Subject: Robot arm for our bar-grinding cells

Hello,

We build grinding cells for makers of door and furniture fittings. We need a floor-mounted six-axis robot arm, with its gripper, that holds a flat steel bar against a belt grinder. We expect to take 1,200 a year under a framework contract.

The bars are 370 mm long, 62 mm wide and up to 8 mm thick. The belt drags on them with up to 250 N. Some customers fit heavier tools, so the arm must carry 60 kg, gripper included, with its centre 150 mm beyond the tool flange. The flange is ISO 9409-1-100-6-M8. Reach is 2,033 mm from the base axis to the wrist centre. The base must cover a full circle. We need at least 90°/s from the three main axes and 220°/s from the wrist axes, and a repeatability of ±0.1 mm.

The cells run two shifts in steel dust and spray. The wrist must meet IP65, and no electrical contact may lie open to the dust. If power or air fails, the arm must stay where it is and the bar must stay held. Cables wear out first in our trade, so one fitter must be able to change them all within a shift, with the robot standing.

Our fitters set the arm on plain concrete with a 1 t crane. Please keep it under 900 kg complete, and its floor fixing inside a 1.3 m circle.

We supply the control cabinet. It drives six servo axes at 400 V, releases 24 V brakes and reads positions over RS-485. Air is at 6 bar.

We are aiming for €25,000 an arm, without the cabinet. Above that, our customers go on grinding by hand.

Regards,
Purchasing, grinding cells

## Design

**1. What full stretch asks of the shoulder**

The worst static case is the link level and the forearm stretched. The 60 kg then hangs 2.0 m from the shoulder axis A2: 60 × 9.81 × 2.0 = 1,177 N m. To this I add estimated masses:
- link, 85 kg at 0.425 m: 354 N m
- arm housing with its motors, 120 kg at 0.85 m: 1,001 N m
- wrist, 35 kg at 1.55 m: 532 N m

The sum is about 3,060 N m. A 4.3 kW motor through a 185:1 cycloidal reducer gives 3,130 N m rated and 7,800 N m peak. On these masses it does without a counterbalancer by only 2%, too little to rely on until the masses are known.

The alternative is a spring cylinder and the smaller 1,600 N m reducer. The spring would have to carry some 1,460 N m, and it adds a cylinder and two pivots to buy and service. The price aim decides against it.

The elbow A3 needs 60 × 9.81 × 1.15 = 677 N m for the load and about 240 N m for the wrist, against 1,600 N m. The wrist bend A5 needs 60 × 9.81 × 0.32 = 188 N m plus a little for the hand, against 245 N m.

**2. Few kinds of drive**

A1, A2 and A3 share one motor, and A1 and A2 share one reducer frame. The three wrist axes share a 1 kW motor and a reducer frame. This serves the price aim. Ratios follow from speed: at the motor's 3,200 rpm A2 could turn at 3,200 / 185 × 6 = 104°/s, and A1 and A3 at 137°/s. They are rated at 102 and 128°/s.

**3. Wrist motors behind the elbow**

Motors at the wrist would be simpler to connect. Three of them weigh 21.9 kg, and 0.82 m beyond the elbow they add 176 N m at A2, which has about 70 N m in hand. So they stand behind the elbow and drive through three concentric shafts: tubes of 45 and 26 mm and a 12 mm bar.

The bar would whirl if it were left free over its 890 mm: (π/2) × 5,170 × 0.003 / 0.89² = 31 Hz, or 1,850 rpm. Its motor turns at up to 3,000 rpm. Two needle bearings inside the middle tube cut the longest span to about 554 mm, which lifts the limit to about 4,770 rpm.

In the wrist, mitre gears and 5 mm toothed belts take the drive to A5 and A6. Four like pinions sit in like cartridges. Shims set 0.1 mm of backlash in each pair, which is 0.3 arc minutes a pair at the axis after 55:1.

**4. More than a full turn, with a hard stop**

A fixed lug and tooth would stop A1 at ±156°. Here the lug on the base pushes a sliding stop 31° along a guide under the column, so the hard stop comes at ±187° and the working range is ±185°.

The slide ends on a pad on a 40 × 2 mm steel tube. The drive's peak gives 6,500 / 0.205 = 32 kN, or 133 MPa in the tube's 239 mm². In a runaway the tube starts to fold at an estimated 72 kN, folds on at 48 kN, and is then renewed.

**5. Cables that come out whole**

Cables through the middle of A1 are tempting, but the 56 mm conduit does not pass the reducer's 38 mm bore, which the input gear fills anyway. The conduit lies instead in a rolling loop of 231 mm radius between pedestal and covers. Further up it runs outside column and link arm.

The set is one tested unit. Its 28 mm plugs pass the column's 40 mm hole and the arm's 38 mm tube one by one, and split grommets close round the cables afterwards. Connector inserts have sealed back shells, so no live contact is open in the base.

A board on the base reads all six resolvers and answers over RS-485.

**6. Iron below, aluminium beyond the elbow**

Base, column and link arm are ductile iron, chosen for stiffness: about 170 GPa against 70 for aluminium. The link is a 138 mm deep box with 10 mm walls. At its narrow end, about 230 mm wide, A2's whole peak torque would give only about 20 MPa, so stiffness governs.

Arm housing, fork and swing body are A356, because 8 kg more at the elbow would use up A2's reserve.

Welded boxes lose at 1,200 a year. Each would need many cut pieces and stress relief, while a pattern is soon paid for.

**7. A grip that needs no air**

An air-closed gripper drops the bar when the hose fails. Two bought grippers close by spring at 1,200 N each, and air opens them through a normally closed valve. Each bar edge lies in 9 mm grooves in two of the four steel pins. Grooves of 8 mm would take no bar that is over size: hot-rolled bar may be 0.5 mm thicker, and the four grooves may stand up to 0.5 mm out of line.

**8. Standing on plain concrete**

Three feet sit without rocking. Each has a 20 mm floor plate with four M16 anchors and a welded pad that takes two M20 bolts. The plates lie loose until the base is bolted down, and the floor is drilled through them afterwards.

**Making**

- Large bodies: sand castings with 1.5° draft and 3 mm of stock on machined faces, then milled and drilled in jigs.
- Base covers, connector box, column box and valve tray: 2 mm sheet, laser-cut, then bent or rolled.
- Shafts, cartridges, pins and flange: turned. Shafts start from drawn tube or bar.
- Bevel gears: turned, milled, case-hardened, seats ground.
- Floor plates, stop and guide: cut from plate.
- Bought: motors, reducers, bearings, seals, belts, pulleys, grippers, valve and connectors.

**Assembly and service**

1. Set out the floor plates, bolt on the base, drill and anchor.
2. Fit the A1 reducer, connector box and resolver board.
3. Fit the sliding stop to the column, lower the column and screw it to the reducer from above.
4. Fit the A1 motor, the A2 reducer and motor, then the link arm.
5. Hang the arm housing with its A3 reducer on the link, and add the A3 motor.
6. Build the wrist on the bench and feed its two inner shafts through the arm.
7. Slide in the outer shaft from behind, then fit pulleys, belts and wrist motors.
8. Fill the gear chambers, add the valve group, lay the cable set, lacquer the earth lugs, fit the gripper and close the covers.
9. Set the zeros with a gauge on the six notch pins. The A1 pin stands on an angle that is dowelled to the base casting, so the covers come off without moving the zero.

**Check against the brief**

- 60 kg at 150 mm: to be tested. On estimated masses A2 has 2% in hand at full stretch, and the valve group and cables on the arm, not counted above, may use that up. Add up the drawn masses before patterns are ordered: if they ask more than 3,130 N m, the arm housing must lose weight or A2 needs the spring cylinder. Weigh the first arm.
- Reach: met, 350 + 850 + √(820² + 145²) = 2,033 mm.
- Full circle: met, ±185°.
- Speeds: each axis alone reaches its figure, 102°/s for the slowest main axis and 245°/s for the slowest in the wrist. A2 can lift the full load at full stretch continuously only up to about 68°/s, so faster moves there rely on peak torque and are to be tested, after a sum of the motor's heating over a work cycle. The wrist axes are coupled, so moving together lowers their speeds.
- Repeatability ±0.1 mm: to be tested.
- Belt drag 250 N: to be tested. Friction holds 0.15 × 1,200 N × 4 contacts = 720 N along the bar, or 360 N if the maker's 1,200 N is the sum of both jaws. But the bar lies 153 mm in front of the gripper bodies, and their jaw guides must bear that lever: up to 1,200 × 0.153 = 184 N m a jaw, which the maker must confirm first.
- Bar size: length and width met, with 2 × 37 − 12 = 62 mm between the floors of the pins' grooves. Thickness is not shown yet. The grooves are 8 + 0.5 + 0.5 = 9 mm wide, for the bar's tolerance and for pins out of line. Two pins can differ by about 0.2 mm through the play on their set screws, which leaves 0.3 mm for fingers, jaws and gripper bodies, and their tolerances must be added up against it. Thin bars sit looser: if the belt shifts them, they need pins with narrower grooves.
- Bar held without air or power: met by the springs, with at least 360 N of friction against the bar's 14 N weight.
- Arm stays put: missed until A2's brake is settled. Every motor has a brake, and A2's must hold about 3,060 / 185 = 17 N m. That is the bare load: the brake must be ordered with a margin for wear and for stopping the moving arm, to be worked out before release and then tested. As A3 shares the motor, any extra weight also sits at the elbow, and the brake must not overload A3's smaller reducer, whose peak is 4,000 / 140 = 29 N m at the motor.
- IP65 wrist: gaskets, lip seals and O-rings are there; to be tested.
- Two shifts in dust and spray: not shown. The lives of reducers, belts and cables must be reckoned from the cells' duty, and motors and grippers ordered with sealing to suit.
- No open contacts: met for power and signals, by sealed shells and plugs and a gasketed box round the resolver board. Met for the earth lugs by sealing lacquer, as screwed down alone they would lie open. Each is coated once it is tight, and again after a cable change.
- Cable change within a shift: to be tested.
- Under 900 kg: met, 790 kg estimated. That is within the 1 t crane, but the lifting pose and the slinging from the column's M16 threads have still to be settled.
- Floor fixing in 1.3 m: met, about 1.16 m across the plates' corners. The anchors' hold in plain concrete is to be calculated for A2's 7,800 N m peak, and tested.
- Flange: met, six M8 on 100 mm, 63 mm recess, 8 mm pin.
- Cabinet and air: met for what the brief names, with 400 V motors, 24 V brakes, RS-485 and a 6 bar inlet. The gripper's valve also needs 24 V and a field bus from the cabinet, which must be agreed.
- €25,000: not costed; the parts list must be priced before a contract. Shared drives, like pinions, no counterbalancer and sand castings serve it.

The model printed after this text lacks the margin on A2's brake.

Trade-offs I accept: the mitre gears are straight-toothed and milled, which is cheaper but noisier than ground spiral teeth. The crush tube works once. The largest sheet pieces need deburring by hand.

design.py (build123d, millimetres) builds the pieces and their assembly, and ends with product, the parts list, where each made piece names the folder of its shop programs. Its other words: bodies: what moves as one, the first standing still; joins: how the copies of a body hold; joints: a tree, each at 0 in the pose drawn; stops: copies that meet at the end of a range; couples: gears, screws, belts and cables; followers: pushed along until they touch; order: each copy with the way it comes from, and how far; show: about six seconds of the product at work; stands: false if it is held, hung or bolted down; mounted: what a wall, door or bench holds; pushed: stays until it is moved on; yearly: how many are made in a year; spec: the ratings, loads, sizes and flows of such a product; drives: what moves each axis; tools: tool points with their payload; harnesses: wires and cables with their ends, holds and runs, cut to length. Part 1 of 5:

FILE: design.py
"""Six-axis grinding robot, 60 kg payload, 2033 mm reach, with floor plates, valve group and double gripper."""

import math
from collections import defaultdict, namedtuple
from functools import cache

from build123d import *


# ---------------------------------------------------------------- axes and pose
SHOULDER_OUT, SHOULDER_UP = 350, 815
LINK_LENGTH, ELBOW_UP, FOREARM, HAND_LENGTH = 850, 145, 820, 170
SWING, LEAN, DIP, BEND = 63, 9, 27, 8  # column on the base, link back, forearm down, hand up
A1_TRAVEL, A4_TRAVEL, A5_TRAVEL, A6_TRAVEL = 185, 350, 119, 350
A2_BACK, A2_FORWARD = 45, 125  # from upright
A3_OPEN, A3_FOLD = 120, 158  # from stretched

# ---------------------------------------------------------------- shop practice
DRAFT = 1.5
STOCK = 3  # on cast faces that are machined
LEAD_IN, EDGE_BREAK, FLAT_R, DRILL_POINT = 0.5, 0.5, 10, 0.3
RAMP, RAMP_ANGLE = 2, 30  # lead-in of a bore that an O-ring enters
RAMP_FLARE = 2 * RAMP * math.tan(math.radians(RAMP_ANGLE))  # on the diameter; the rings stand out by 1
SLIP, TIGHT = 0.04, 0.02  # off the shaft of a slip fit, on the shaft of a press fit
SQUEEZE = 0.2  # on rubber and plastic plugs
DIAMOND_LAND, DIAMOND_FLANK, DIAMOND_PLAY = 0.15, 30, 0.06  # a diamond pin's lands in diameters, slope of its flanks, and undersize: it takes up 0.16 either way
DIAMOND_GRIP = 0.025  # on its shank, s6, so that it is tight in every H7 hole
PITCH = {3: 0.5, 4: 0.7, 5: 0.8, 6: 1, 8: 1.25, 10: 1.5, 12: 1.75, 14: 1.5, 16: 2, 20: 2.5}
CLEAR = {3: 3.4, 4: 4.5, 5: 5.5, 6: 6.6, 8: 9, 10: 11, 12: 13.5, 16: 17.5, 20: 22}
HEAD = {3: 5.5, 4: 7, 5: 8.5, 6: 10, 8: 13, 10: 16, 12: 18, 16: 24}  # ISO 4762
SOCKET = {3: 2.5, 4: 3, 5: 4, 6: 5, 8: 6, 10: 8, 12: 10, 16: 14}
KEY_W, KEY_L, KEY_SUNK, KEY_PROUD = 5, 16, 3, 2.3  # DIN 6885, all wrist drives: a deeper key would cut through the hollow shafts, on which it bears 70 MPa at most
CORDS = {2: (1.5, 2.8), 3: (2.5, 4)}  # O-ring cord: depth and width of its groove
CIRCLIPS = {25: (23.9, 1.3, 1.2, 3), 40: (37.5, 1.85, 1.75, 4.4)}  # DIN 471, by shaft: diameter and width of the groove, thickness and back of the ring
TAPER_PLUG = (14, 10)  # DIN 906 M14x1.5, which seals in its thread
SHEET, SHEET_R, CLINCH_HOLE = 2, 2, 6.4

# ---------------------------------------------------------------- motors (IEC 60072 flanges) and reducers
Motor = namedtuple("Motor", "flange body cap length spigot pcd screw plate shaft shaft_l sockets")
MAIN_MOTOR = Motor(192, 178, 156, 215, 180, 215, 12, 16, 32, 58, ((0, 112, -98), (0, 100, -185)))
WRIST_MOTOR = Motor(126, 124, 118, 190, 110, 130, 8, 12, 14, 30, ((-22, 88, -95), (22, 88, -160)))
PLUG_D, PLUG_L, PLUG_THREAD, SOCKET_REACH = 26, 58, 23, 28  # M23
Reducer = namedtuple("Reducer", "od pilot length front seat out_d pcd count screw out_pcd out_count out_screw bore cord dowel")
BIG = Reducer(325, 284, 125, 35, 65, 245, 304, 16, 12, 140, 12, 16, 38, 3, (10, 30))  # A1 and A2
MID = Reducer(238, 202, 104, 32, 58, 170, 220, 12, 10, 120, 12, 12, 38, 3, (10, 30))  # A3
SMALL = Reducer(133, 113, 48, 16, 28, 94, 123, 16, 5, 78, 12, 6, 36, 2, (5, 16))  # A4 to A6
# axis: frame, ratio, rated and peak torque of the unit in N m, mass in kg
REDUCERS = {"A1": (BIG, 140, 3136, 7840, 44), "A2": (BIG, 185, 3136, 7840, 44), "A3": (MID, 140, 1600, 4000, 22),
            "A4": (SMALL, 51, 245, 612, 3.6), "A5": (SMALL, 55, 245, 612, 3.6), "A6": (SMALL, 55, 245, 612, 3.6)}
PILOT_L, CARRIER_BORE, A4_CARRIER_BORE, CARRIER_RING = 12, 46, 54, (80, 3)
MOTOR_POCKET = 35
SEAL, PINION_SEAL, HUB_SEAL, A6_SEAL = (50, 72, 8), (22, 35, 7), (45, 58, 7), (12, 22, 7)  # DIN 3760

# ---------------------------------------------------------------- end stops and mastering
OVERRUN = 2  # the buffers stand so many degrees past the range
BUFFER_L, BUFFER_FOOT, ABUTMENT = 40, 10, 30  # each buffer is pressed against a cast abutment; its screw only keeps it in place
HIGH_BUFFER, LOW_BUFFER, WRIST_BUFFER = (40, 38), (50, 20), (25, 6)  # width and height
STOP_R, STOP_Z, STOP_TURN, STOP_T, STOP_GUIDE_T = 205, 494, 16, 50, 15  # the A1 trailing stop
STOP_PLAY, STOP_PIN_ANGLE = 0.4, 18
STOP_PIN, STOP_THREAD = (16, 16), (12, 18)  # ISO 7379: shoulder and thread of the screws that guide it
STOP_LUG, STOP_CHEEK = (166, 178, 16), (229, 290, 13.5)  # radii and half angle
TRAILER, TRAILER_TOOTH, STOP_GUIDE = (183, 227, 25), (166, 190, 8), (182, 236, 90)  # likewise
TRAIL = A1_TRAVEL + OVERRUN - 180 + STOP_LUG[2] + TRAILER_TOOTH[2]
CRUSH_D, CRUSH_WALL, CRUSH_L, CRUSH_SCREW, CRUSH_ANGLE = 40, 2, 75, 66, 16  # the A1 crush tubes, and the degrees of stroke that they are given
STOP_PAD, CRUSH_SKEW = (20, 15), 6  # nose and height of the pad on each tube, which lies square to the stop at mid-stroke
SHORT_GAUGE, GAUGE, LONG_GAUGE, FEELER_D = 14, 45, 158, 4  # reach of a gauge cartridge's feeler, which rests 1 clear of its notch
NOTCH_D, NOTCH_L, A4_NOTCH_L, NOTCH_SHANK, NOTCH_DEPTH = 8, 15, 56, (5, 10), 1.2

# ---------------------------------------------------------------- floor plates and base
PLATE_T, PAD_T, PLATE_CORNER = 20, 18, 12  # the pad is cut from the same plate, and faced after welding
PLATE_OUTLINE = [(260, -335), (480, -328), (518, -110), (518, 110), (480, 328), (260, 335)]
PAD_OUTLINE = [(275, -205), (385, -205), (410, -100), (410, 100), (385, 205), (275, 205)]
ANCHORS = [(380, -300), (475, -100), (475, 100), (380, 300)]
FEET = (60, 180, 300)
FOOT_BOLTS, FOOT_PIN, FOOT_PIN_D = [(325, -45), (325, 45)], (325, 0), 16
FOOT_R, FOOT_T, FLOOR_T, SOLE_RELIEF = 312, 30, 28, 490
PEDESTAL_R, PEDESTAL_WALL = 170, 14
COVER_R, COVER_TOP, COVER_SEAM, COVER_LAP = 285, 448, 42, 5  # inside radius; seam and lap in degrees
UPSTAND_TOP, COVER_FOOT, COVER_SCREW_Z = 62, 45, 54  # the side covers draw off over the foot bolts
COVER_SCREW_ANGLES, STRAP_ANGLES = (60, 120, 240, 300), (177, 183)
SEAM_SCREW_Z = (295, 410)
BOX_X0, BOX_X1, BOX_HALF, BOX_TOP, LIP = 226, 340, 185, 235, 18
RDC_SIZE, RDC_AT = (146, 146, 130), (298, 259, 104)
BOARD_W, BOARD_L, BOARD_T, BOARD_HOLES = 100, 100, 1.6, (90, 90)
LOOP_R, LOOP_FIXED, LOOP_Z = 231, 75, 330  # the A1 cable loop
CONDUIT_D, SLEEVE_D, CLAMP_UP, CLAMP_SCREWS, CLAMP_FOOT = 55.6, 30.5, 38, [(-40, 0), (40, 0)], 10
POST_R, POST_ANGLE, POST_T, POST_W, POST_FOOT = 276, -36, 8, 44, 68  # the A1 notch angle behind the covers
POST_KNEE, POST_HEAD, POST_WINDOW = 180, (44, 68), (-29.5, -21.5, 414)  # its window in the rear cover: angles and sill

# ---------------------------------------------------------------- column
A1_FACE, A1_MOTOR_Z, DECK_T = 550, 620, 16
RIBS = {14: (144, 180, 216), 36: (58, 100, 260, 302)}  # thickness: angles; from the A1 hub to the shell, and the thick ones feed hub and lifting pads as they freeze
RIB_TOP, RIB_BLEND, DECK_BLEND = 617, 6, 16
VENT_AT, VENT_BOSS, VENT_D, VENT_H = (124, 15), (152, 36), 42, 72  # the A1 oil's expansion vessel: radius and angle; reach and width of its boss
A2_MOTOR_Y, OUTPUT_Y, SHROUD_Y = -85, 110, 100
COLUMN_WALL, HEAD_R, RECESS_D, WELL_D = 12, 172, 272, 268
SKIRT_R, SKIRT_Z, TAIL_T, COLUMN_BACK = 312, 452, 12, 238
SKIRT_CLAMP_AT, SKIRT_CLAMP_TURN, SKIRT_CLAMP_W, SKIRT_CLAMP_EYE = (299, -142), -122, 40, (47, 0, 42)
SKIRT_CLAMP_SCREWS = [(0, -9), (0, 9)]
# height; front, rear; near corners; far corners; crown at the front and rear; belly near and far; corner blend; far cheek
COLUMN_ROWS = [
    (460, -272, 262, 192, 190, 192, 190, 80, 72, 78, 80, 60, 0),
    (500, -303, 234, 178, 186, 152, 188, 72, 58, 78, 92, 55, 0),
    (550, -350, 226, 165, 180, 102, 184, 52, 52, 72, 94, 48, 0),
    (600, -397, 220, 160, 174, 74, 176, 34, 56, 58, 78, 40, 0),
    (628, -422, 204, 160, 172, 66, 168, 27, 62, 48, 62, 36, 4),
    (660, -448, 155, 160, 174, 62, 162, 22, 58, 36, 42, 32, 20),
    (700, -485, 88, 160, 176, 62, 160, 16, 46, 25, 22, 28, 32),
    (760, -518, 18, 158, 174, 62, 158, 13, 42, 18, 6, 26, 33),
    (815, -526, -42, 154, 170, 62, 152, 13, 42, 16, 3, 26, 33),
    (870, -517, -102, 150, 164, 62, 128, 14, 44, 13, 2, 26, 32),
    (920, -491, -165, 146, 156, 62, 76, 17, 46, 9, 2, 26, 22),
    (955, -456, -225, 138, 144, 62, 62, 24, 42, 6, 2, 24, 8),
    (976, -421, -272, 116, 118, 60, 60, 32, 38, 8, 2, 18, 0),
    (991, -378, -319, 62, 62, 48, 48, 14, 14, 5, 2, 10, 0)]
LIFT_BOLTS, LIFT_Y = [(x, z) for x in (-62, 62) for z in (575, 635)], 265
GROMMET_AT, GROMMET_Y, GROMMET_D = (-123, 651), -222, 40
A2_LUG, A2_LUG_Y, A2_BUFFER_R = (-72, 32, HEAD_R + 10, 245), 72, 207  # the link's lug: its flanks and its radii
LIFT_BOSSES, LIFT_BOSS_Y = [(-66, 660, 50, 44), (80, 662, 60, 50)], 250  # above the near lifting pads: x, z, width, height
LIFT_BOSS_HOLE = (86, -228, 684)
JUNCTION = (76, -130, 115, 520, 596)  # the column's box: depth, y from and to, z from and to
A1_GAUGE_AT, HEAD_PAD = (323, -23), (-522, 872)  # radius and angle; x and z

# ---------------------------------------------------------------- link arm
LINK_IN, LINK_PARTING, LINK_OUT, LINK_WALL = 112, 180, 250, 10  # thickness
LINK_HUBS = (178, 124)
LINK_WAIST, LINK_BLEND = ((138, 60), (91, 800)), 110
HUB_FACE, HUB_WEB, HUB_OPENING, HUB_COVER_D, HUB_COVER_PCD = 104, 140, 170, 204, 188
LINK_CLAMP_UP = 300
A3_LUG, A3_LUG_Y, A3_BUFFER_R = (-25, 25, 137, 192), 90, 168
LINK_SCREW_AT = (10, 630)

# ---------------------------------------------------------------- arm housing
ARM_FRONT, ARM_FLANGE, ARM_WALL, A3_MOTOR_Y, A3_MOTOR_TURN = -440, -418, 11, -90, -18
# along the arm; bottom, top; near corners; far corners; crown below and above; belly near and far; corner blend
ARM_ROWS = [
    (-443, 59, 233, 61, 61, 61, 61, 25, 27, 25, 25, 16),
    (-410, 59, 235, 63, 65, 63, 65, 25, 28, 22, 22, 16),
    (-370, 59, 236, 72, 79, 72, 79, 25, 34, 10, 10, 14),
    (-330, 53, 237, 79, 82, 79, 82, 22, 35, 4, 4, 12),
    (-280, 14, 238, 80, 82, 80, 82, 14, 35, 4, 4, 12),
    (-218, -40, 238, 80, 82, 80, 82, 11, 35, 4, 4, 12),
    (-144, -97, 238, 80, 82, 80, 82, 9, 35, 4, 4, 12),
    (-71, -136, 238, 80, 82, 80, 82, 8, 35, 4, 4, 12),
    (0, -149, 237, 80, 82, 80, 82, 8, 33, 4, 4, 12),
    (70, -138, 235, 80, 82, 80, 82, 8, 29, 4, 4, 12),
    (135, -110, 231, 76, 80, 76, 80, 8, 22, 4, 4, 12),
    (227, -70, 224, 70, 74, 70, 74, 7, 12, 4, 4, 12)]
# the belt housing on the near side, in the same columns
BULGE_ROWS = [
    (-10, 172, 196, 74, 74, 20, 20, 5, 5, 3, 1, 5),
    (25, 156, 206, 112, 108, 20, 20, 8, 14, 4, 1, 9),
    (62, 138, 216, 158, 140, 20, 20, 10, 20, 8, 1, 15),
    (105, 112, 222, 182, 166, 20, 20, 11, 22, 9, 1, 18),
    (150, 72, 224, 196, 188, 20, 20, 11, 21, 7, 1, 18),
    (185, 50, 222, 201, 198, 20, 20, 11, 16, 4, 1, 15),
    (227, 48, 220, 203, 202, 20, 20, 11, 12, 3, 1, 13)]
MOTOR_SPREAD, A4_MOTOR_DROP = 137.3, 4  # centre distance of the 450 belts; degrees below level
MOTOR_X = {"A4": 224, "A5": 246, "A6": 288}
FEED_POST, FEED_ANGLE = 34, 110  # two posts carry the risers' metal from the A3 motor's seat to the reducer's
BULKHEAD, BELT_X = (150, 172), {"A4": 195, "A5": 217}
CAP_AT, CAP_Y, CAP_D, KNOB_AT = (172, 130), -202, 50, (214, -214, 130)
RETAINER_D, RETAINER_BORE, RETAINER_PCD = 92, 57, 80
WRIST_PCD, WRIST_SCREW_ANGLES, WRIST_SPIGOT = 154, (-38, -13, 13, 38), 142
FLUTE_D, FLUTE_STRAIGHT, FLUTE_RUN_OUT, HEAD_POCKET = 16, -345, (-230, 30), (20, 22, 4.5)
ARM_PANEL, ARM_PANEL_Y = [(-403, 204), (-403, 100), (-328, 84), (-140, -80), (20, -20), (20, 204)], (70, 88)  # the flat on the near side: its outline at the root; root and face
CABLE_WAY, GUIDE_D, GUIDE_BORE, ARM_SIDE = (-240, 78), 44, 38, 86
TRAY_Z, TRAY_X, TRAY_HALF, TRAY_H = 252, (-205, 195), 75, 55
TRAY_SCREWS = [(x, y) for x in (-185, 150) for y in (-58, 58)]

# ---------------------------------------------------------------- wrist, from the wrist centre
NECK_X, NECK_R, A4_FACE = 299, 80, 296
FORK_R, FORK_END, FORK_CORNER, FORK_SIDE, FORK_CROWN = 66, 290, 36, 90, 8
CHEEK, ROOT_X, ROOT_SLOPE = 73, 84, 32
CROSS_X = {"A5": 225, "A6": 150}  # centre distances of the wrist belts
COVER_SCREWS = [(x, s * z) for x, z in ((-49, 28), (0, 57), (75, 57), (148, 57), (222, 57), (280, 32)) for s in (-1, 1)]
GASKET_T, GASKET_SET, COVER_H, COVER_LIP, SCALLOP_D = 1, 0.8, 27, 9, 15
COVER_WALL, COVER_BOSS, COVER_STOCK = 12, 32, 1.5
BEVEL_M, BEVEL_Z, BEVEL_FACE, BEVEL_PLAY = 2.5, 16, 9, 0.05  # mitre gears in oil: 0.1 of backlash a pair is 0.3 arc minutes at the axis
CARTRIDGE_D, CARTRIDGE_SEAT, CARTRIDGE_FLANGE, CARTRIDGE_T, CARTRIDGE_PCD = 45, 83, 70, 8, 58
CARTRIDGE_RING, SHIM = 78, 0.5  # the shim is picked from 0.3 to 0.7 to set the backlash
PINION_BEARINGS, PINION_SHOULDER, PINION_END, A6_WHEEL_SEAT = (36, 72), 82, 105, 32  # from the cones' apex
BEARINGS = {"6003": (17, 35, 10), "6005": (25, 47, 12), "61908": (40, 62, 12), "61909": (45, 68, 12), "HK1210": (12, 16, 10), "HK2512": (25, 32, 12)}
BELT_PITCH, BELT_W, SMALL_PULLEY, LARGE_PULLEY, PULLEY_FACE, PULLEY_HUB, CLIP_RECESS = 5, 15, 30, 40, 20, 10, 4  # HTD 5M
ROLLER_D, ROLLER_THROW, ROLLER_FOOT, MOTOR_SHIFT = 32, 4, 10, 2  # belt tension: eccentric rollers in the wrist, sliding motors on the arm
ROLLER_AT = {"A5": (150, 19), "A6": (75, 14)}  # at mid-throw, on the backs of the 605 and 460 belts; the throw changes their paths by 3.5 and 6
ROOT_BORE, ROOT_CAP, A6_RETAINER = 68, (107, 8), (41, 66, 57)  # the way in for the A6 wheel; place and depth of its cap; bore, outside and screw circle
WAVE_SPRING = (29, 34.5, 0.4, 2)  # bore, outside, strip and room
HAND_R, HAND_SIDE, HAND_NOSE = 67, -70, -128
FLANGE_D, FLANGE_T, FLANGE_PCD, FLANGE_RECESS, FLANGE_PIN = 125, 14, 100, 63, 8  # ISO 9409-1-100-6-M8

# ---------------------------------------------------------------- gripper, from the flange face
ADAPTER_FOOT, ADAPTER_NECK, ADAPTER_L, ADAPTER_PCD, ADAPTER_SPIGOT = (135, 36), 118, 98, 70, 50
TOOL_PLATE, AIR_PORT = (280, 146, 18), [(-105, 0)]
GRIPPER, GRIPPER_AT, GRIPPER_SCREWS = (86, 124, 64), 83, (60, 96)
JAW, JAW_Y, JAW_STROKE = (82, 46, 38), 37, 10
FINGER, FINGER_SCREWS, PIN_OUT = (98, 30, 28), [(-22, 0), (22, 0)], 42
PIN_D, PIN_L, PIN_NECK, PIN_NOTCH = 18, 98, 12, (83, 92)  # the notch has 0.5 for a bar over size and 0.5 for pins out of line
PIN_WAIST, PIN_GROOVE = 17, (-21, -16)  # a set screw in the groove keeps the pin
WORK_L, WORK_T, WORK_SHIFT = 370, 8, 95


# ================================================================ features
def facing(origin, normal, x=None):
    """A plane whose z points out of the metal."""
    return Plane(origin=origin, z_dir=normal, x_dir=x or ((0, 1, 0) if abs(normal[0]) > 0.99 else (1, 0, 0)))


def polar(r, angle):
    return r * math.cos(math.radians(angle)), r * math.sin(math.radians(angle))


def ring(pcd, count, start=0):
    return [polar(pcd / 2, start + 360 * k / count) for k in range(count)]


def grid(dx, dy):
    return [(i * dx / 2, j * dy / 2) for i in (-1, 1) for j in (-1, 1)]


def radial(r, angle, z):
    return facing((*polar(r, angle), z), (*polar(1, angle), 0), (0, 0, 1))


def behind(plane, depth):
    """The other side of a wall of that thickness."""
    return Plane(plane.origin - plane.z_dir * depth, plane.x_dir, -plane.z_dir)


PX, NX, PY, NY, PZ, NZ = (1, 0, 0), (-1, 0, 0), (0, 1, 0), (0, -1, 0), (0, 0, 1), (0, 0, -1)
CENTRE = [(0, 0)]
CUT = Mode.SUBTRACT

# A machined feature. kind: face or flat (what stands above a round or oblong place), bore, drill, ream or tap; raw: the hole that is there before; ramp: an O-ring enters the bore.
Feature = namedtuple("Feature", "name kind plane d depth spots raw ramp", defaults=(0, CENTRE, 0, False))


def disc(d, z0, z1, plane=Plane.XY, spots=CENTRE, mode=Mode.ADD):
    with BuildSketch(plane.offset(z0)) as outline:
        with Locations(*spots):
            Circle(d / 2)
    extrude(outline.sketch, z1 - z0, mode=mode)


def block(w, h, z0, z1, plane=Plane.XY, spots=CENTRE, r=0, mode=Mode.ADD, taper=0):
    with BuildSketch(plane.offset(z0)) as outline:
        with Locations(*spots):
            RectangleRounded(w, h, r) if r else Rectangle(w, h)
    extrude(outline.sketch, z1 - z0, taper=taper, mode=mode)


def prism(points, z0, z1, plane=Plane.XY, r=0, mode=Mode.ADD, taper=0):
    with BuildSketch(plane.offset(z0)) as outline:
        Polygon(*points, align=None)
        if r:
            fillet(outline.vertices(), r)
    extrude(outline.sketch, z1 - z0, dir=plane.z_dir, taper=taper, mode=mode)


def hexagon(flats, z0, z1, plane=Plane.XY, mode=Mode.ADD):
    prism(ring(flats / math.cos(math.pi / 6), 6), z0, z1, plane, mode=mode)


def octagon(side, corner, z0, z1):
    a, b = side / 2, side / 2 - corner
    prism([(a, b), (b, a), (-b, a), (-a, b), (-a, -b), (-b, -a), (b, -a), (a, -b)], z0, z1, r=4)


def turned(profile, plane=Plane.XY, mode=Mode.ADD):
    """Revolves (diameter, height) points about the plane's normal."""
    with BuildSketch(Plane(plane.origin, plane.x_dir, -plane.y_dir)) as half:
        Polygon(*[(d / 2, z) for d, z in profile], align=None)
    revolve(half.sketch, Axis(plane.origin, plane.z_dir), mode=mode)


def boss(d, depth, plane, spots=CENTRE, mode=Mode.ADD, draft=2 * DRAFT):
    """A cast boss, d across at the plane, that widens down to its root."""
    for x, y in spots:
        turned([(0, 0), (d, 0), (d + 2 * depth * math.tan(math.radians(draft)), -depth), (0, -depth)], plane.shift_origin(plane.from_local_coords((x, y))), mode)


def groove(d0, d1, z0, z1):
    turned([(d0, z0), (d1, z0), (d1, z1), (d0, z1)], mode=CUT)


def ring_groove(d, cord, z):
    """The groove of an O-ring that lies at z on that diameter: floor, mouth, from, to."""
    depth, width = CORDS[cord]
    return d - 2 * depth, d + 1, z - width / 2, z + width / 2


def clip_groove(d, z, way=1):
    """The groove of a circlip that stands on z, facing that way."""
    floor, width, *_ = CIRCLIPS[d]
    return floor, d + 1, *sorted((z, z + way * width))


def sector(r0, r1, half):
    with BuildSketch(mode=Mode.PRIVATE) as outline:
        Circle(r1)
        Circle(r0, mode=CUT)
        Polygon((0, 0), *[polar(2 * r1, a) for a in (-half, -half / 2, 0, half / 2, half)], align=None, mode=Mode.INTERSECT)
    return outline.sketch


def steps(start, *lands, inside=False):
    """A turned outline from (diameter, end) lands, with a lead-in on each free corner."""
    out, z, way = [], start, -1 if inside else 1
    for k, (d, end) in enumerate(lands):
        free0, free1 = (step if 0 <= j < len(lands) and (step := way * (d - lands[j][0])) < 3 * LEAD_IN else 2 * LEAD_IN for j in (k - 1, k + 1))
        out += [(d - way * free0, z), (d, z + LEAD_IN)] if free0 > 0 else [(d, z)]
        out += [(d, end - LEAD_IN), (d - way * free1, end)] if free1 > 0 else [(d, end)]
        z = end
    return list(dict.fromkeys((round(d, 3), z) for d, z in out))


def lathe_body(outer, inner=None):
    turned(outer + (inner[::-1] if inner else [(0, outer[-1][1]), (0, outer[0][1])]))


def machine(features, in_jig=False):
    """Cuts faces, bores and holes. A thread is drawn at its major diameter, with the tap drill's hole below; a plain hole that is made in a jig ends in the drill's point."""
    cutters = []
    for f in features:
        if f.kind == "flat":
            block(*f.d, 0, 2 * STOCK, f.plane, r=FLAT_R, mode=CUT)
            continue
        if f.kind == "face":
            profile = [(f.d, f.depth or 2 * STOCK), (f.d, 0)]
        elif f.kind == "tap":
            profile = [(f.d, 1), (f.d, -f.depth), (f.d - PITCH[f.d], -f.depth), (f.d - PITCH[f.d], -f.depth - 2 * PITCH[f.d])]
        elif f.ramp:
            profile = [(f.d + RAMP_FLARE, 0), (f.d, -RAMP), (f.d, -f.depth)]
        elif f.kind == "bore":
            profile = [(f.d + 2 * LEAD_IN, 0), (f.d, -LEAD_IN), (f.d, -f.depth)]
        else:
            profile = [(f.d, 1), (f.d, -f.depth)]
        with BuildPart() as cutter:
            turned([(0, profile[0][1]), *profile, (0, profile[-1][1] - DRILL_POINT * f.d * (in_jig and f.kind in ("drill", "ream")))])
        cutters.append([f.plane.location * Pos(*spot) * cutter.part for spot in f.spots])
    passes, taken = defaultdict(list), []  # features that stand apart are cut together
    for group in cutters:
        boxes = [cutter.bounding_box() for cutter in group]
        turn = max((k + 1 for k, other in taken if any(box.overlaps(other, 1) for box in boxes)), default=0)
        passes[turn] += group
        taken += [(turn, box) for box in boxes]
    for group in passes.values():
        add(group, mode=CUT, clean=False)


def drilled_ring(bore, outside, thickness, hole, spots):
    with BuildPart() as piece:
        disc(outside, 0, thickness)
        disc(bore, 0, thickness, mode=CUT)
        disc(hole, 0, thickness, spots=spots, mode=CUT)
    return piece.part


def flange(root, out, up, width, height, t=SHEET):
    """A square bend on a sheet's edge. root: middle of the bend's start, on the outside face; height: over the outside."""
    r = 2 * t
    with BuildSketch(Plane(root, out, Vector(out).cross(Vector(up)))) as section:
        with Locations((0, r)):
            Circle(r)
            Circle(t, mode=CUT)
        Rectangle(r, r, align=(Align.MIN, Align.MIN), mode=Mode.INTERSECT)
        with Locations((t, r)):
            Rectangle(t, height - r, align=(Align.MIN, Align.MIN))
    extrude(section.sketch, width / 2, both=True)


# ---------------------------------------------------------------- sculpted bodies
def outline_of(h, u0, u1, near0, near1, far0, far1, crown0, crown1, belly_near, belly_far, blend, cheek=0):
    """One section: two crowned ends, drafted from the parting at y = 0, two bellied sides and four blended corners."""
    slope, edges = math.tan(math.radians(DRAFT)), []
    for way, v0, v1, belly in ((-1, near0, near1, belly_near), (1, far0, far1, belly_far)):
        a, b = Vector(u0 + crown0, way * v0, h), Vector(u1 - crown1 + cheek * (way > 0), way * v1, h)
        side = Edge.make_three_point_arc(a, (a + b) / 2 + Vector(0, 0, way).cross(b - a).normalized() * belly, b)
        t = blend / side.length
        spans = [(side, t, 0.5), (side, 0.5, 1 - t)]
        for u, lean, corner, at in ((u0, slope, a, t), (u1, -slope, b, 1 - t)):
            end = Edge.make_tangent_arc((u, 0, h), (lean, way, 0), corner)
            stop = 1 - blend / end.length
            spans.append((end, 0, stop))
            edges.append(Edge.make_bezier(end @ stop, end @ stop + (end % stop) * 0.62 * blend, side @ at - (side % at) * math.copysign(0.62 * blend, lean), side @ at))
        for arc, t0, t1 in spans:
            third = arc.length * (t1 - t0) / 3
            edges.append(Edge.make_bezier(arc @ t0, arc @ t0 + (arc % t0) * third, arc @ t1 - (arc % t1) * third, arc @ t1))
    return Wire([edges[k] for k in (4, 0, 2, 3, 1, 5, 11, 7, 9, 8, 6, 10)])


def even(rows, count):
    """Rows at even steps, on curves that pass through the given ones and never overshoot them."""
    gaps = [math.hypot(b[0] - a[0], max(abs(v - u) for u, v in zip(a[1:7], b[1:7]))) for a, b in zip(rows, rows[1:])]
    rates = [[(v - u) / h for u, v in zip(a, b)] for a, b, h in zip(rows, rows[1:], gaps)]
    slopes = [rates[0], *([2 * p * q / (p + q) if p * q > 0 else 0 for p, q in zip(a, b)] for a, b in zip(rates, rates[1:])), rates[-1]]
    out = []
    for i in range(count):
        s, k = i * sum(gaps) / (count - 1), 0
        while k < len(gaps) - 1 and s > gaps[k]:
            s, k = s - gaps[k], k + 1
        t, h = s / gaps[k], gaps[k]
        out.append([(1 + 2 * t) * (1 - t) ** 2 * a + t * (1 - t) ** 2 * h * p + t * t * (3 - 2 * t) * b + t * t * (t - 1) * h * q for a, b, p, q in zip(rows[k], rows[k + 1], slopes[k], slopes[k + 1])])
    return out


def within(rows, wall):
    """The rows of the room behind a wall of that thickness."""
    out = []
    for k, (h, u0, u1, n0, n1, f0, f1, c0, c1, bn, bf, blend, *cheek) in enumerate(rows):
        a, b = rows[max(k - 1, 0)], rows[min(k + 1, len(rows) - 1)]
        w0, w1, wn, wf = (wall * math.hypot(1, (b[i] - a[i]) / (b[0] - a[0])) for i in (1, 2, 3, 5))
        along, near, far = 1 - (w0 + w1) / (u1 - u0), 1 - wn / ((n0 + n1) / 2 + bn), 1 - wf / ((f0 + f1) / 2 + bf)
        dn, df = wn - bn * (1 - near), wf - bf * (1 - far)
        out.append((h, u0 + w0, u1 - w1, n0 - dn, n1 - dn, f0 - df, f1 - df, c0 * along, c1 * along, bn * near, bf * far, 0.7 * blend, *(c * along for c in cheek)))
    return out


def sculpt(rows, plane=Plane.XY, mode=Mode.ADD):
    add(Solid.make_loft([plane * outline_of(*row) for row in even(rows, 2 * len(rows))]), mode=mode, clean=False)


# ================================================================ seats that the joints share
def motor_seat(name, plane):
    m = MAIN_MOTOR
    return [Feature(f"{name} motor face", "face", plane, 256, raw=m.spigot - 2 * STOCK),
            Feature(f"{name} motor spigot", "bore", plane, m.spigot, 6, raw=m.spigot - 3 * STOCK),
            Feature(f"{name} pocket floor", "face", plane.offset(-MOTOR_POCKET), m.spigot - 9, raw=SEAL[1] - 14),
            Feature(f"{name} seal seat", "bore", plane.offset(-MOTOR_POCKET), SEAL[1], SEAL[2], raw=SEAL[1] - 14),
            Feature(f"{name} motor screws", "tap", plane, m.screw, 24, ring(m.pcd, 4, 45))]


def case_seat(name, plane, r):
    return [Feature(f"{name} case face", "face", plane, r.od + 3, raw=r.pilot - 2 * STOCK),
            Feature(f"{name} case pilot", "bore", plane, r.pilot, PILOT_L + 1, raw=r.pilot - 3 * STOCK, ramp=True),
            Feature(f"{name} case screws", "tap", plane, r.screw, max(2 * r.screw + 2, 15), ring(r.pcd, r.count, 180 / r.count)),
            dowel_hole(f"{name} case", plane, r.pcd, r.dowel)]


def dowel_hole(name, plane, pcd, size, depth=0):
    return Feature(f"{name} dowel", "ream", plane, size[0], depth or size[1] / 2 + 1, [(-pcd / 2, 0)])


def oil_way(name, plane, length, d=8):
    return [Feature(f"{name} way", "drill", plane.offset(STOCK), d, length + STOCK), Feature(f"{name} thread", "tap", plane.offset(STOCK), TAPER_PLUG[0], TAPER_PLUG[1] + 4 + STOCK)]


def earth_point(plane):
    return [Feature("earth seat", "face", plane, 26), Feature("earth screw", "tap", plane, 6, 13)]


def buffer_seat(hub, turn, flank, r, y):
    """Where a buffer stands that touches this flank of a lug, when the lug has turned so far about the hub; x points to the abutment."""
    x = flank + math.copysign(BUFFER_L / 2, flank)
    return Plane(hub * Rot(0, turn, 0) * facing((x, y, r * math.sqrt(1 - (x / r) ** 2)), PY, (flank, 0, 0)).location)


def bearing_seat(name):
    """N7, so that the ring stays tight in warm aluminium; the bearings have C3 clearance for it."""
    return BEARINGS[name][1] - TIGHT, BEARINGS[name][2]


def carrier_screws(r):
    return ring(r.out_pcd, r.out_count, 180 / r.out_count)


def motor_pocket(through):
    """The pocket under a main motor as it is cast, from the motor's face."""
    d = MAIN_MOTOR.spigot - 2 * STOCK
    return [(d, STOCK), (d - 2, STOCK - MOTOR_POCKET), (62, STOCK - MOTOR_POCKET), (59, -through), (0, -through)]


def case_pocket(r):
    """The room for a reducer's case as it is cast, from the case's seat."""
    return [(r.pilot - 2 * STOCK, STOCK), (r.pilot - 10, r.seat - r.length - 4), (0, r.seat - r.length - 4)]


# ================================================================ floor plates and base
PLATE_HOLES = Feature("tooling holes", "drill", Plane.XY.offset(PLATE_T), 8, PLATE_T + 4, [(330, y) for y in (-180, -90, 90, 180)])  # under the pad; they hold the plate on the mill


def make_floor_plate():
    with BuildPart() as plate:
        prism(PLATE_OUTLINE, 0, PLATE_T, r=PLATE_CORNER)
        chamfer(plate.faces().sort_by(Axis.Z)[-1].edges(), EDGE_BREAK)
        disc(20, 0, PLATE_T, spots=ANCHORS, mode=CUT)
        disc(26, 0, PLATE_T, spots=FOOT_BOLTS, mode=CUT)
        machine([PLATE_HOLES])
    return plate.part


PAD_FEATURES = [Feature("foot bolts", "tap", Plane.XY.offset(PAD_T), 20, PAD_T + 6, FOOT_BOLTS),
                Feature("locating pin", "ream", Plane.XY.offset(PAD_T), FOOT_PIN_D, PAD_T + 2, [FOOT_PIN])]


def make_floor_pad():
    with BuildPart() as pad:
        prism(PAD_OUTLINE, 0, PAD_T, r=PLATE_CORNER)
        chamfer(pad.faces().sort_by(Axis.Z)[-1].edges(), EDGE_BREAK)
        machine(PAD_FEATURES)
    return pad.part


def on_feet(spots, feet=FEET):
    return [tuple((Rot(0, 0, a) * Pos(*spot)).position)[:2] for a in feet for spot in spots]


A1_CASE = Plane.XY.offset(A1_FACE - BIG.seat)
BASE_TOP = Plane.XY.offset(FOOT_T)
BASE_CLAMP = facing((*polar(LOOP_R, LOOP_FIXED), FOOT_T), PZ, (*polar(1, LOOP_FIXED), 0))
POST_SEAT = facing((*polar(POST_R, POST_ANGLE), FOOT_T), PZ, (*polar(1, POST_ANGLE), 0))
POST_PAD, POST_SCREWS, POST_PINS = [(-42, 0)], [(-30, -10), (-56, 10)], [(-30, 13), (-56, -13)]
POST_PIN_LINE = math.degrees(math.atan2(POST_PINS[0][1] - POST_PINS[1][1], POST_PINS[0][0] - POST_PINS[1][0]))  # the second pin is relieved along it
BOX_SCREWS = [(300, y) for y in (-118, 0, 118)]
BASE_FEATURES = [
    *case_seat("A1", A1_CASE, BIG),
    Feature("bolt seats", "face", BASE_TOP.offset(-2), 42, spots=on_feet(FOOT_BOLTS)),
    Feature("notch angle seat", "face", POST_SEAT, 72, spots=POST_PAD),
    Feature("notch angle screws", "tap", POST_SEAT, 8, 16, POST_SCREWS),
    Feature("notch angle dowels", "ream", POST_SEAT, SMALL.dowel[0], SMALL.dowel[1] / 2 + 1, POST_PINS),
    Feature("foot bolts", "drill", behind(BASE_TOP, FOOT_T), CLEAR[20], FOOT_T + 1, on_feet(FOOT_BOLTS)),
    Feature("locating pins", "ream", behind(BASE_TOP, FOOT_T), FOOT_PIN_D, FOOT_T + 1, on_feet([FOOT_PIN])),
    Feature("box screws", "tap", behind(BASE_TOP, FOOT_T), 6, FOOT_T + 3, BOX_SCREWS),
    Feature("clamp screws", "tap", behind(BASE_CLAMP, FOOT_T), 6, FOOT_T + 3, CLAMP_SCREWS)]
BASE_DRAINS = Feature("trough drains", "drill", Plane.XY.offset(FLOOR_T), 8, FLOOR_T + 1, ring(2 * LOOP_R, 4, 20))
A1_DRAIN = radial(PEDESTAL_R + 1, 180, A1_FACE - BIG.length)  # behind the covers
BASE_RIM_HOLES = oil_way("A1 drain", A1_DRAIN, 36) + [Feature("cover screw", "tap", radial(COVER_R, a, COVER_SCREW_Z), 5, 12) for a in COVER_SCREW_ANGLES + STRAP_ANGLES]


def foot_outline():
    with BuildSketch(Plane.XY.offset(-STOCK)) as foot:
        Circle(FOOT_R)
        with PolarLocations(0, 3, start_angle=FEET[0]):
            Polygon((250, -170), (364, -72), (364, 72), (250, 170), align=None)
        Polygon((200, -200), (FOOT_R + 2, -130), (FOOT_R + 2, 130), (200, 200), align=None)  # shelf of the connector box
        fillet([v for v in foot.vertices() if math.hypot(v.X, v.Y) > 365], 16)
    return foot.sketch


@cache
def base_casting():
    top, d, wall = A1_CASE.origin.Z, 2 * PEDESTAL_R, 2 * PEDESTAL_WALL
    with BuildPart() as base:
        extrude(foot_outline(), FOOT_T + STOCK, taper=DRAFT)
        fillet(base.faces().sort_by(Axis.Z)[-1].edges(), 2)
        turned([(0, 0), (2 * COVER_R + 1.6, 0), (2 * COVER_R - 1.8, UPSTAND_TOP), (0, UPSTAND_TOP)])  # centres the cover
        turned([(0, FLOOR_T), (2 * COVER_R - 21, FLOOR_T), (2 * COVER_R - 15, FOOT_T - 0.2), (2 * COVER_R - 13.4, UPSTAND_TOP + 1), (0, UPSTAND_TOP + 1)], mode=CUT)  # trough of the cable loop
        block(108, 36, -FOOT_T / 2, 0, BASE_CLAMP, r=6, taper=2 * DRAFT)
        boss(70, 8, POST_SEAT.offset(STOCK), POST_PAD)
        turned([(0, 0), (d + 90, 0), (d + 64, FLOOR_T), (d + 42, FLOOR_T + 5), (d + 29, FLOOR_T + 18), (d + 18, FLOOR_T + 70), (d, top + STOCK), (0, top + STOCK)])  # pedestal
        block(30, 30, 0, UPSTAND_TOP, BASE_CLAMP, [(-33, 0)], r=8, mode=CUT, taper=-DRAFT)  # room for the clamp in its blend
        inner, outer, half = STOP_LUG
        loft([Plane.XY.offset(z).rotated((0, 0, STOP_TURN)) * sector(inner - grow, outer + grow, half + grow / 3) for z, grow in ((FLOOR_T - 2, 10), (STOP_Z + STOP_T, 0))])  # the A1 stop lug on its rib
        turned([(0, STOCK + 1), (BIG.pilot - 2 * STOCK, STOCK + 1), *case_pocket(BIG)], A1_CASE, CUT)
        turned([(0, -STOCK), (SOLE_RELIEF + 6, -STOCK), (SOLE_RELIEF, 2), (d + 42 - wall, 2), (d + 22 - wall, 12), (d + 4 - wall, top - 100), (d - 36 - wall, top - 78), (0, top - 78)], mode=CUT)
    return base.part


def make_base():
    with BuildPart() as base:
        add(base_casting())
        split(bisect_by=Plane.XY)
        chamfer(base.faces().sort_by(Axis.Z)[0].outer_wire().edges(), EDGE_BREAK)
        machine([*BASE_FEATURES, BASE_DRAINS, *BASE_RIM_HOLES], in_jig=True)
    return base.part


# ================================================================ A1 trailing stop
# A lug cast on the base catches a slide under the column's deck, and pushes it along its guide to one of two pads: so A1 turns more than once round.
# Each pad sits on a steel tube that bears the drive's peak torque (32 kN), starts to fold at 72 kN and folds on at 48 kN. A runaway at full speed,
# reach and load, 2100 J with the rotor, ends within 14 degrees; the tube is then renewed. The lug takes 86 kN, at 125 MPa in its root, and the
# slide leans on a cast cheek of the column, so that its shoulder screws and their guide only carry its weight.
A1_STOP = Plane.XY.offset(STOP_Z).rotated((0, 0, 180 + STOP_TURN))
STOP_PINS = [polar(STOP_R, s * STOP_PIN_ANGLE) for s in (-1, 1)]
PAD_ANGLE, CRUSH_START = TRAIL + TRAILER[2], STOP_PAD[1] - (STOP_R - STOP_PAD[0] / 2) * math.tan(math.radians(CRUSH_SKEW))
CRUSH_SEATS = [Plane(Rot(0, 0, s * (PAD_ANGLE + CRUSH_SKEW)) * facing((STOP_R, s * CRUSH_START, 0), PZ, (0, s, 0)).location) for s in (-1, 1)]  # under each tube's mouth; x points to the abutment
GUIDE_EARS = (241, 50)
GUIDE_SCREWS = [polar(r, s * a) for r, a in (GUIDE_EARS, (216, 86)) for s in (-1, 1)]
TRAILER_FEATURES = [Feature("shoulder screws", "tap", behind(Plane.XY, 0), STOP_THREAD[0], STOP_THREAD[1] + 4, STOP_PINS)]
STOP_GUIDE_FEATURES = [Feature("fixing screws", "drill", Plane.XY.offset(STOP_GUIDE_T), CLEAR[10], STOP_GUIDE_T + 1, GUIDE_SCREWS),
                       Feature("tube screws", "tap", Plane.XY.offset(STOP_GUIDE_T), 6, STOP_GUIDE_T + 3, [tuple(seat.from_local_coords((CRUSH_SCREW, 0)))[:2] for seat in CRUSH_SEATS])]
CRUSH_HOLE = Feature("screw hole", "drill", facing((CRUSH_SCREW, 0, CRUSH_D / 2), PZ), CLEAR[6], CRUSH_D + 1)


def make_trailing_stop():
    with BuildPart() as stop:
        for outline in (TRAILER, TRAILER_TOOTH):
            extrude(sector(*outline), STOP_T)
        fillet(stop.edges().filter_by(Axis.Z), 3)
        machine(TRAILER_FEATURES, in_jig=True)
    return stop.part


def make_stop_guide():
    reach = TRAIL + STOP_PIN_ANGLE + CRUSH_ANGLE
    with BuildPart() as guide:
        with BuildSketch() as outline:
            add(sector(*STOP_GUIDE))
            with PolarLocations(GUIDE_EARS[0], 2, -GUIDE_EARS[1], 4 * GUIDE_EARS[1]):
                Trapezoid(38, 22, 65, rotation=-90)
            fillet(outline.vertices(), 6)
            SlotArc(Edge.make_three_point_arc(*[polar(STOP_R, a) for a in (-reach, 0, reach)]), STOP_PIN[0] + STOP_PLAY, mode=CUT)
        extrude(outline.sketch, STOP_GUIDE_T, dir=PZ)
        machine(STOP_GUIDE_FEATURES)
    return guide.part


def make_crush_tube():
    with BuildPart() as tube:
        disc(CRUSH_D, 0, CRUSH_L, Plane.YZ)
        disc(CRUSH_D - 2 * CRUSH_WALL, 0, CRUSH_L, Plane.YZ, mode=CUT)
        machine([CRUSH_HOLE])
    return tube.part


# ================================================================ column
def at_shoulder(y, normal):
    return facing((-SHOULDER_OUT, y, SHOULDER_UP), normal)


A1_MOTOR, A1_CARRIER = Plane.XY.offset(A1_MOTOR_Z), facing((0, 0, A1_FACE), NZ)
A2_MOTOR, A2_CASE = at_shoulder(A2_MOTOR_Y, NY), at_shoulder(OUTPUT_Y - BIG.seat, PY)
A2_STOPS = at_shoulder(A2_LUG_Y - 4, PY)
A2_BUFFERS = [buffer_seat(Pos(-SHOULDER_OUT, 0, SHOULDER_UP), lean, flank, A2_BUFFER_R, A2_LUG_Y - 2) for flank, lean in zip(A2_LUG, (-A2_FORWARD - OVERRUN, A2_BACK + OVERRUN))]
LIFT_FACES = [(facing((0, -LIFT_Y, 0), NY), LIFT_BOLTS), (facing((0, LIFT_Y, 0), PY), [(x, -z) for x, z in LIFT_BOLTS])]
COLUMN_REAR = facing((COLUMN_BACK, 0, sum(JUNCTION[3:]) / 2), PX)
JUNCTION_SCREWS = grid(130, JUNCTION[4] - JUNCTION[3] + 24)
HANGER, HANGER_SCREWS = facing((0, 208, A1_FACE - 8), NZ, NX), [(-25, 0), (25, 0)]
GROMMET = facing((GROMMET_AT[0], GROMMET_Y, GROMMET_AT[1]), NY)
A1_GAUGE = facing((*polar(*A1_GAUGE_AT), SKIRT_Z + TAIL_T), PZ)
A2_FILLER = facing((-SHOULDER_OUT, -45, 987), PZ)
A1_HUB_D = 262
A1_FILLER, A2_DRAIN = radial(VENT_BOSS[0], VENT_AT[1], A1_FACE + 20), facing((-SHOULDER_OUT, A2_MOTOR_Y, SHOULDER_UP - 118), NY)  # behind the column's box and under the A2 motor
A1_VENT = facing((*polar(*VENT_AT), A1_MOTOR_Z), PZ)
SKIRT_CLAMP = facing((*polar(*SKIRT_CLAMP_AT), SKIRT_Z + TAIL_T), PZ, (*polar(1, SKIRT_CLAMP_TURN), 0))
SKIRT_CLAMP_UNDER = behind(SKIRT_CLAMP, TAIL_T - 4)  # sunk, so that the covers pass under the screws' heads
COLUMN_EARTH = facing((72, 200, HANGER.origin.Z), NZ)
COLUMN_FEATURES = [
    Feature("A1 carrier rim", "face", A1_CARRIER.offset(6), 276, raw=56),
    Feature("A1 carrier pilot", "bore", A1_CARRIER.offset(6), BIG.out_d, 6, raw=56),
    Feature("hanger face", "face", HANGER, 26, spots=HANGER_SCREWS),
    Feature("hanger screws", "tap", HANGER, 8, 16, HANGER_SCREWS),
    Feature("A1 carrier screws", "drill", A1_CARRIER, CLEAR[16], A1_MOTOR_Z - MOTOR_POCKET - A1_FACE + 4, carrier_screws(BIG)),
    *motor_seat("A1", A1_MOTOR), *motor_seat("A2", A2_MOTOR), *case_seat("A2", A2_CASE, BIG),
    dowel_hole("A1 carrier", A1_CARRIER, BIG.out_pcd, BIG.dowel), *oil_way("A1 filler", A1_FILLER, VENT_BOSS[0] - 27, 10), *oil_way("A2 drain", A2_DRAIN, 38), *earth_point(COLUMN_EARTH),
    Feature("vent seat", "face", A1_VENT, 32), Feature("vent way", "drill", A1_VENT, 8, A1_MOTOR_Z - A1_FILLER.origin.Z + 5), Feature("vent thread", "tap", A1_VENT, 16, 16),
    *[Feature("buffer screw", "tap", seat, 6, 13) for seat in A2_BUFFERS],
    Feature("stop guide face", "face", behind(A1_STOP, 0), 30, spots=GUIDE_SCREWS),
    Feature("stop guide screws", "tap", behind(A1_STOP, 0), 10, 33, GUIDE_SCREWS),
    *[Feature("lifting pad", "face", plane, 34, spots=spots) for plane, spots in LIFT_FACES],
    *[Feature("lifting bolts", "tap", plane, 16, 24, spots) for plane, spots in LIFT_FACES],
    Feature("boss hole", "drill", facing(LIFT_BOSS_HOLE, PZ), 6, 10),
    Feature("grommet face", "face", GROMMET, GROMMET_D + 16, 14),
    Feature("grommet hole", "bore", GROMMET, GROMMET_D, 40),
    Feature("box screws", "tap", COLUMN_REAR, 6, 12, JUNCTION_SCREWS),
    Feature("gauge thread", "tap", A1_GAUGE, 12, TAIL_T + 5),
    Feature("clamp screws' seat", "face", SKIRT_CLAMP_UNDER, 30),
    Feature("clamp screws", "drill", SKIRT_CLAMP_UNDER, CLEAR[6], TAIL_T, SKIRT_CLAMP_SCREWS),
    Feature("filler seat", "face", A2_FILLER, 30, 8),
    Feature("oil way to the gear chamber", "drill", A2_FILLER, 8, 52),
    Feature("filler thread", "tap", A2_FILLER, 16, 16)]
SKIRT_HOLES = Feature("skirt holes", "drill", Plane.XY.offset(SKIRT_Z + 18), 8, 22, [polar(SKIRT_R - 16, a) for a in (-75, -50, 50, 105)])  # also hold it on the mill

@cache
def column_skin():
    with BuildPart() as skin:
        sculpt(COLUMN_ROWS)
        turned([(0, SKIRT_Z), (2 * SKIRT_R - 4, SKIRT_Z), (2 * SKIRT_R, SKIRT_Z + 3), (2 * SKIRT_R, SKIRT_Z + 10), (2 * SKIRT_R - 8, SKIRT_Z + 14), (0, SKIRT_Z + 34)])
        x, y, _ = A1_GAUGE.origin
        prism([(110, -286), (x + 22, y - 32), (x + 22, y + 40), (300, 40), (110, 40)], SKIRT_Z, SKIRT_Z + TAIL_T, r=24)  # tail for the A1 gauge
        block(44, SKIRT_CLAMP_W + 2, 0, 6, SKIRT_CLAMP, [(11, 0)], r=3, mode=CUT)  # seat of the conduit's clamp
        with BuildSketch(at_shoulder(SHROUD_Y - 4, PY)) as swept:  # room for the link's hub and for its swing to the rear
            Circle(LINK_HUBS[0] + 8)
            with Locations(Rot(0, 0, A2_BACK + OVERRUN - 90)):
                Rectangle(500, 2 * LINK_WAIST[0][0] + 16, align=(Align.MIN, Align.CENTER))
        extrude(swept.sketch, 150, taper=-2 * DRAFT, mode=CUT)
        prism([(0, 0), polar(300, A2_BACK - 72), (150, -300), (-100, -300)], -2, 100, A2_STOPS, mode=CUT, taper=-2 * DRAFT)  # and for its lug
        turned([(0, -90), (2 * HEAD_R + 3, -90), (2 * HEAD_R, -2), (2 * HEAD_R - 3, 0), (0, 0)], at_shoulder(SHROUD_Y, PY))  # shroud round the reducer
        block(52, 84, 0, A2_STOPS.origin.Y - 4, facing((HEAD_PAD[0], 0, HEAD_PAD[1]), PY), r=10, taper=2 * DRAFT)  # pad on the head
        boss(GROMMET_D + 10, 34, GROMMET.offset(STOCK), draft=20)
        wide, high = HIGH_BUFFER
        for seat, inward in zip(A2_BUFFERS, (-1, 1)):  # room, seat and abutment
            block(BUFFER_L + 8, wide + 6, -1, 100, seat, r=5, mode=CUT, taper=-DRAFT)
            block(BUFFER_L + ABUTMENT + 10, wide + 48, -seat.origin.Y, 0, seat, [(ABUTMENT / 2, 20 * inward)], r=8, taper=DRAFT)
            block(ABUTMENT, wide + 28, 0, high, seat, [((BUFFER_L + ABUTMENT) / 2, 13 * inward)], r=4, taper=DRAFT)
        for x, z, w, h in LIFT_BOSSES:
            block(w, h, -100, 0, facing((x, -LIFT_BOSS_Y, z), NY), r=11, taper=2 * DRAFT)
        for plane, spots in LIFT_FACES:
            pads = [(x, (spots[0][1] + spots[1][1]) / 2) for x, _ in spots[::2]]
            block(54, 114, -115, STOCK, plane, pads, r=16, taper=3.5)
        block(184, 130, -60, 0, COLUMN_REAR, r=20)  # pad of the column's box
        turned([(0, 140), (RECESS_D + 16, 140), (RECESS_D, 12), (RECESS_D - 14, STOCK), *motor_pocket(75)], A2_MOTOR, CUT)
        turned([(0, 70), (BIG.od + 7, 70), (BIG.od + 4, STOCK), *case_pocket(BIG)], A2_CASE, CUT)
        turned([(200, -60), (268, -60), (264, -88), (252, -96), (218, -96), (206, -88)], A2_CASE, CUT)  # evens the wall behind the motor's seat
    return skin.part


def column_deck():
    """Leaves the deck in the room: open at the rear for the cables, blended into shell and hub, and ribbed between them.
    Under A2's peak torque the head tilts by 0.7 mrad, and no place passes 85 MPa."""
    top, r = A1_FACE + DECK_T, A1_HUB_D / 2
    block(620, 700, A1_FACE - STOCK, top, spots=[(-190, 0)], mode=CUT)
    fillet(edges().filter_by_position(Axis.Z, top - 0.1, top + 0.1).filter_by(GeomType.LINE, reverse=True), DECK_BLEND)
    with BuildSketch(Plane.XZ) as hub:
        Polygon((0, A1_FACE - 6 - STOCK), (r, A1_FACE - 6 - STOCK), (r, A1_FACE - STOCK), (r + DECK_BLEND + 1, A1_FACE - STOCK), (r + DECK_BLEND + 1, top - 0.5),
                (r, top - 0.5), (r, A1_MOTOR_Z + STOCK), (0, A1_MOTOR_Z + STOCK), align=None)
        fillet(hub.vertices().sort_by_distance((r, top))[0], DECK_BLEND)
    revolve(hub.sketch, Axis.Z, mode=CUT)
    for thickness, angles in RIBS.items():
        with BuildSketch(*[Plane((*polar(r - 10, a), top), (*polar(1, a + 90), 0), (*polar(1, a), 0)) for a in angles]) as ribs:
            Rectangle(thickness, RIB_TOP - top, align=(Align.CENTER, Align.MIN))
            fillet(ribs.vertices().group_by(Axis.Y)[-1], 4)
            Rectangle(thickness + 2 * RIB_BLEND, 2 * RIB_BLEND - 2)
            with Locations(*[(s * (thickness / 2 + RIB_BLEND), RIB_BLEND - 1) for s in (-1, 1)]):
                Circle(RIB_BLEND, mode=CUT)
        extrude(ribs.sketch, 330, mode=CUT)


@cache
def column_room():
    """The bell over the cable loop, the room above the deck, the A1 motor's well and the rear window."""
    with BuildPart() as room:
        add(Solid.make_loft([outline_of(*row) for row in within([(SKIRT_Z - 12, *COLUMN_ROWS[0][1:]), *COLUMN_ROWS[:11]], COLUMN_WALL)], ruled=True), clean=False)
        column_deck()
        disc(2 * HEAD_R - 36, -300, 300, at_shoulder(0, PY), mode=CUT)  # the A2 barrel
        disc(2 * HEAD_R, 5, 300, at_shoulder(0, PY), mode=CUT)
        disc(2 * LINK_HUBS[0] + 50, SHROUD_Y - 4 - COLUMN_WALL, 300, at_shoulder(0, PY), mode=CUT)
        prism([(-600, 640), (-370, 640), (-230, 872), (0, 872), (0, 1000), (-600, 1000)], -300, 300, Plane.XZ, mode=CUT)
        prism([(-260, 770), (-140, 770), (-20, 890), (-260, 890)], -300, COLUMN_WALL + 4 - SHROUD_Y, Plane.XZ, mode=CUT)
        boss(22, 10, HANGER.offset(STOCK), HANGER_SCREWS, CUT)
        boss(22, 10, COLUMN_EARTH.offset(STOCK), mode=CUT)
        for side, seat in zip((1, -1), CRUSH_SEATS):  # abutments and cheeks, which run out into the wall
            block(40, 96, 4, A1_FACE - STOP_Z, Plane(A1_STOP.location * seat.location), [(CRUSH_L + 20, side * 22)], r=5, mode=CUT)
            extrude(A1_STOP.offset(4).rotated((0, 0, side * (PAD_ANGLE + 1.5))) * sector(*STOP_CHEEK), A1_FACE - STOP_Z - 4, dir=PZ, mode=CUT)
        disc(22, -STOCK, 10, A1_STOP, GUIDE_SCREWS, CUT)
        block(60, VENT_BOSS[1], A1_FACE - STOCK, A1_MOTOR_Z + STOCK, Plane.XY.rotated((0, 0, VENT_AT[1])), [(VENT_BOSS[0] - 30, 0)], r=6, mode=CUT)
        for plane, spots in LIFT_FACES:
            block(180, 110, -40, 20, plane, [(0, (spots[0][1] + spots[1][1]) / 2)], mode=CUT)
        block(220, 150, -20, 60, COLUMN_REAR, mode=CUT)
        block(156, 68, -60, 50, COLUMN_REAR, r=24)
        with BuildSketch(A1_MOTOR.offset(STOCK)) as well:
            Circle(WELL_D / 2)
            with Locations((50, 0)):  # room for the plugs
                Circle(WELL_D / 2 - 8)
        extrude(well.sketch, 340)
        turned([(0, STOCK + 1), (MAIN_MOTOR.spigot - 2 * STOCK, STOCK + 1), *motor_pocket(90)], A1_MOTOR)
    return room.part


def make_column():
    with BuildPart() as column:
        add(column_skin())
        add(column_room(), mode=CUT)
        machine([*COLUMN_FEATURES, SKIRT_HOLES], in_jig=True)
    return column.part


# ================================================================ link arm
LINK_JOINTS = (("A2", 0, BIG), ("A3", LINK_LENGTH, MID))
LINK_CLAMP = facing((-15, LINK_OUT + 12, LINK_CLAMP_UP), PY)
LINK_EARTH, LINK_SCREW = facing((-60, LINK_OUT + 4, LINK_CLAMP_UP + 130), PY), facing((LINK_SCREW_AT[0], LINK_IN, LINK_SCREW_AT[1]), NY)
# The A2 and A3 gauges reach through the link to notch pins in the reducers' cases: link upright, arm level
LINK_GAUGES = [facing((0, OUTPUT_Y - r.front + NOTCH_L + 1 + LONG_GAUGE, abs(z - r.pcd / 2)), PY) for _, z, r in LINK_JOINTS]
LINK_FEATURES = [feature for name, z, r in LINK_JOINTS for feature in (
    Feature(f"{name} hub rim", "face", facing((0, HUB_FACE, z), NY), r.out_d + 50, raw=56),
    Feature(f"{name} carrier pilot", "bore", facing((0, HUB_FACE, z), NY), r.out_d, OUTPUT_Y - HUB_FACE, raw=56),
    Feature(f"{name} carrier screws", "drill", facing((0, OUTPUT_Y, z), NY), CLEAR[r.out_screw], HUB_WEB - OUTPUT_Y + 4, carrier_screws(r)),
    dowel_hole(f"{name} carrier", facing((0, OUTPUT_Y, z), NY), r.out_pcd, r.dowel),
    Feature(f"{name} cover face", "face", facing((0, LINK_OUT + 2, z), PY), HUB_COVER_D + 10, raw=HUB_OPENING - 10),
    Feature(f"{name} screw seat", "face", facing((0, HUB_WEB, z), PY), r.out_pcd + HEAD[r.out_screw] + 2, raw=56),
    Feature(f"{name} cover screws", "tap", facing((0, LINK_OUT + 2, z), PY), 5, 15, ring(HUB_COVER_PCD, 6)))] + [
    Feature("clamp screws", "tap", LINK_CLAMP, 6, 14, CLAMP_SCREWS), *earth_point(LINK_EARTH), Feature("spare thread", "tap", LINK_SCREW, 6, 14),
    *[feature for plane in LINK_GAUGES for feature in (Feature("gauge seat", "face", plane, 30), Feature("gauge thread", "tap", plane, 12, 18),
                                                       Feature("feeler guide", "drill", behind(plane, plane.origin.Y - HUB_FACE), FEELER_D + 0.2, 22))]]
LINK_VENTS = Feature("vents", "drill", facing((0, LINK_IN, 0), NY), 8, 2 * LINK_WALL, [(x, z) for x in (-30, 20) for z in (160, LINK_LENGTH - 125)])  # hold it on the mill
LINK_BACK_VENTS = LINK_VENTS._replace(plane=behind(LINK_VENTS.plane, LINK_OUT - LINK_IN), spots=[(x, -z) for x, z in LINK_VENTS.spots])
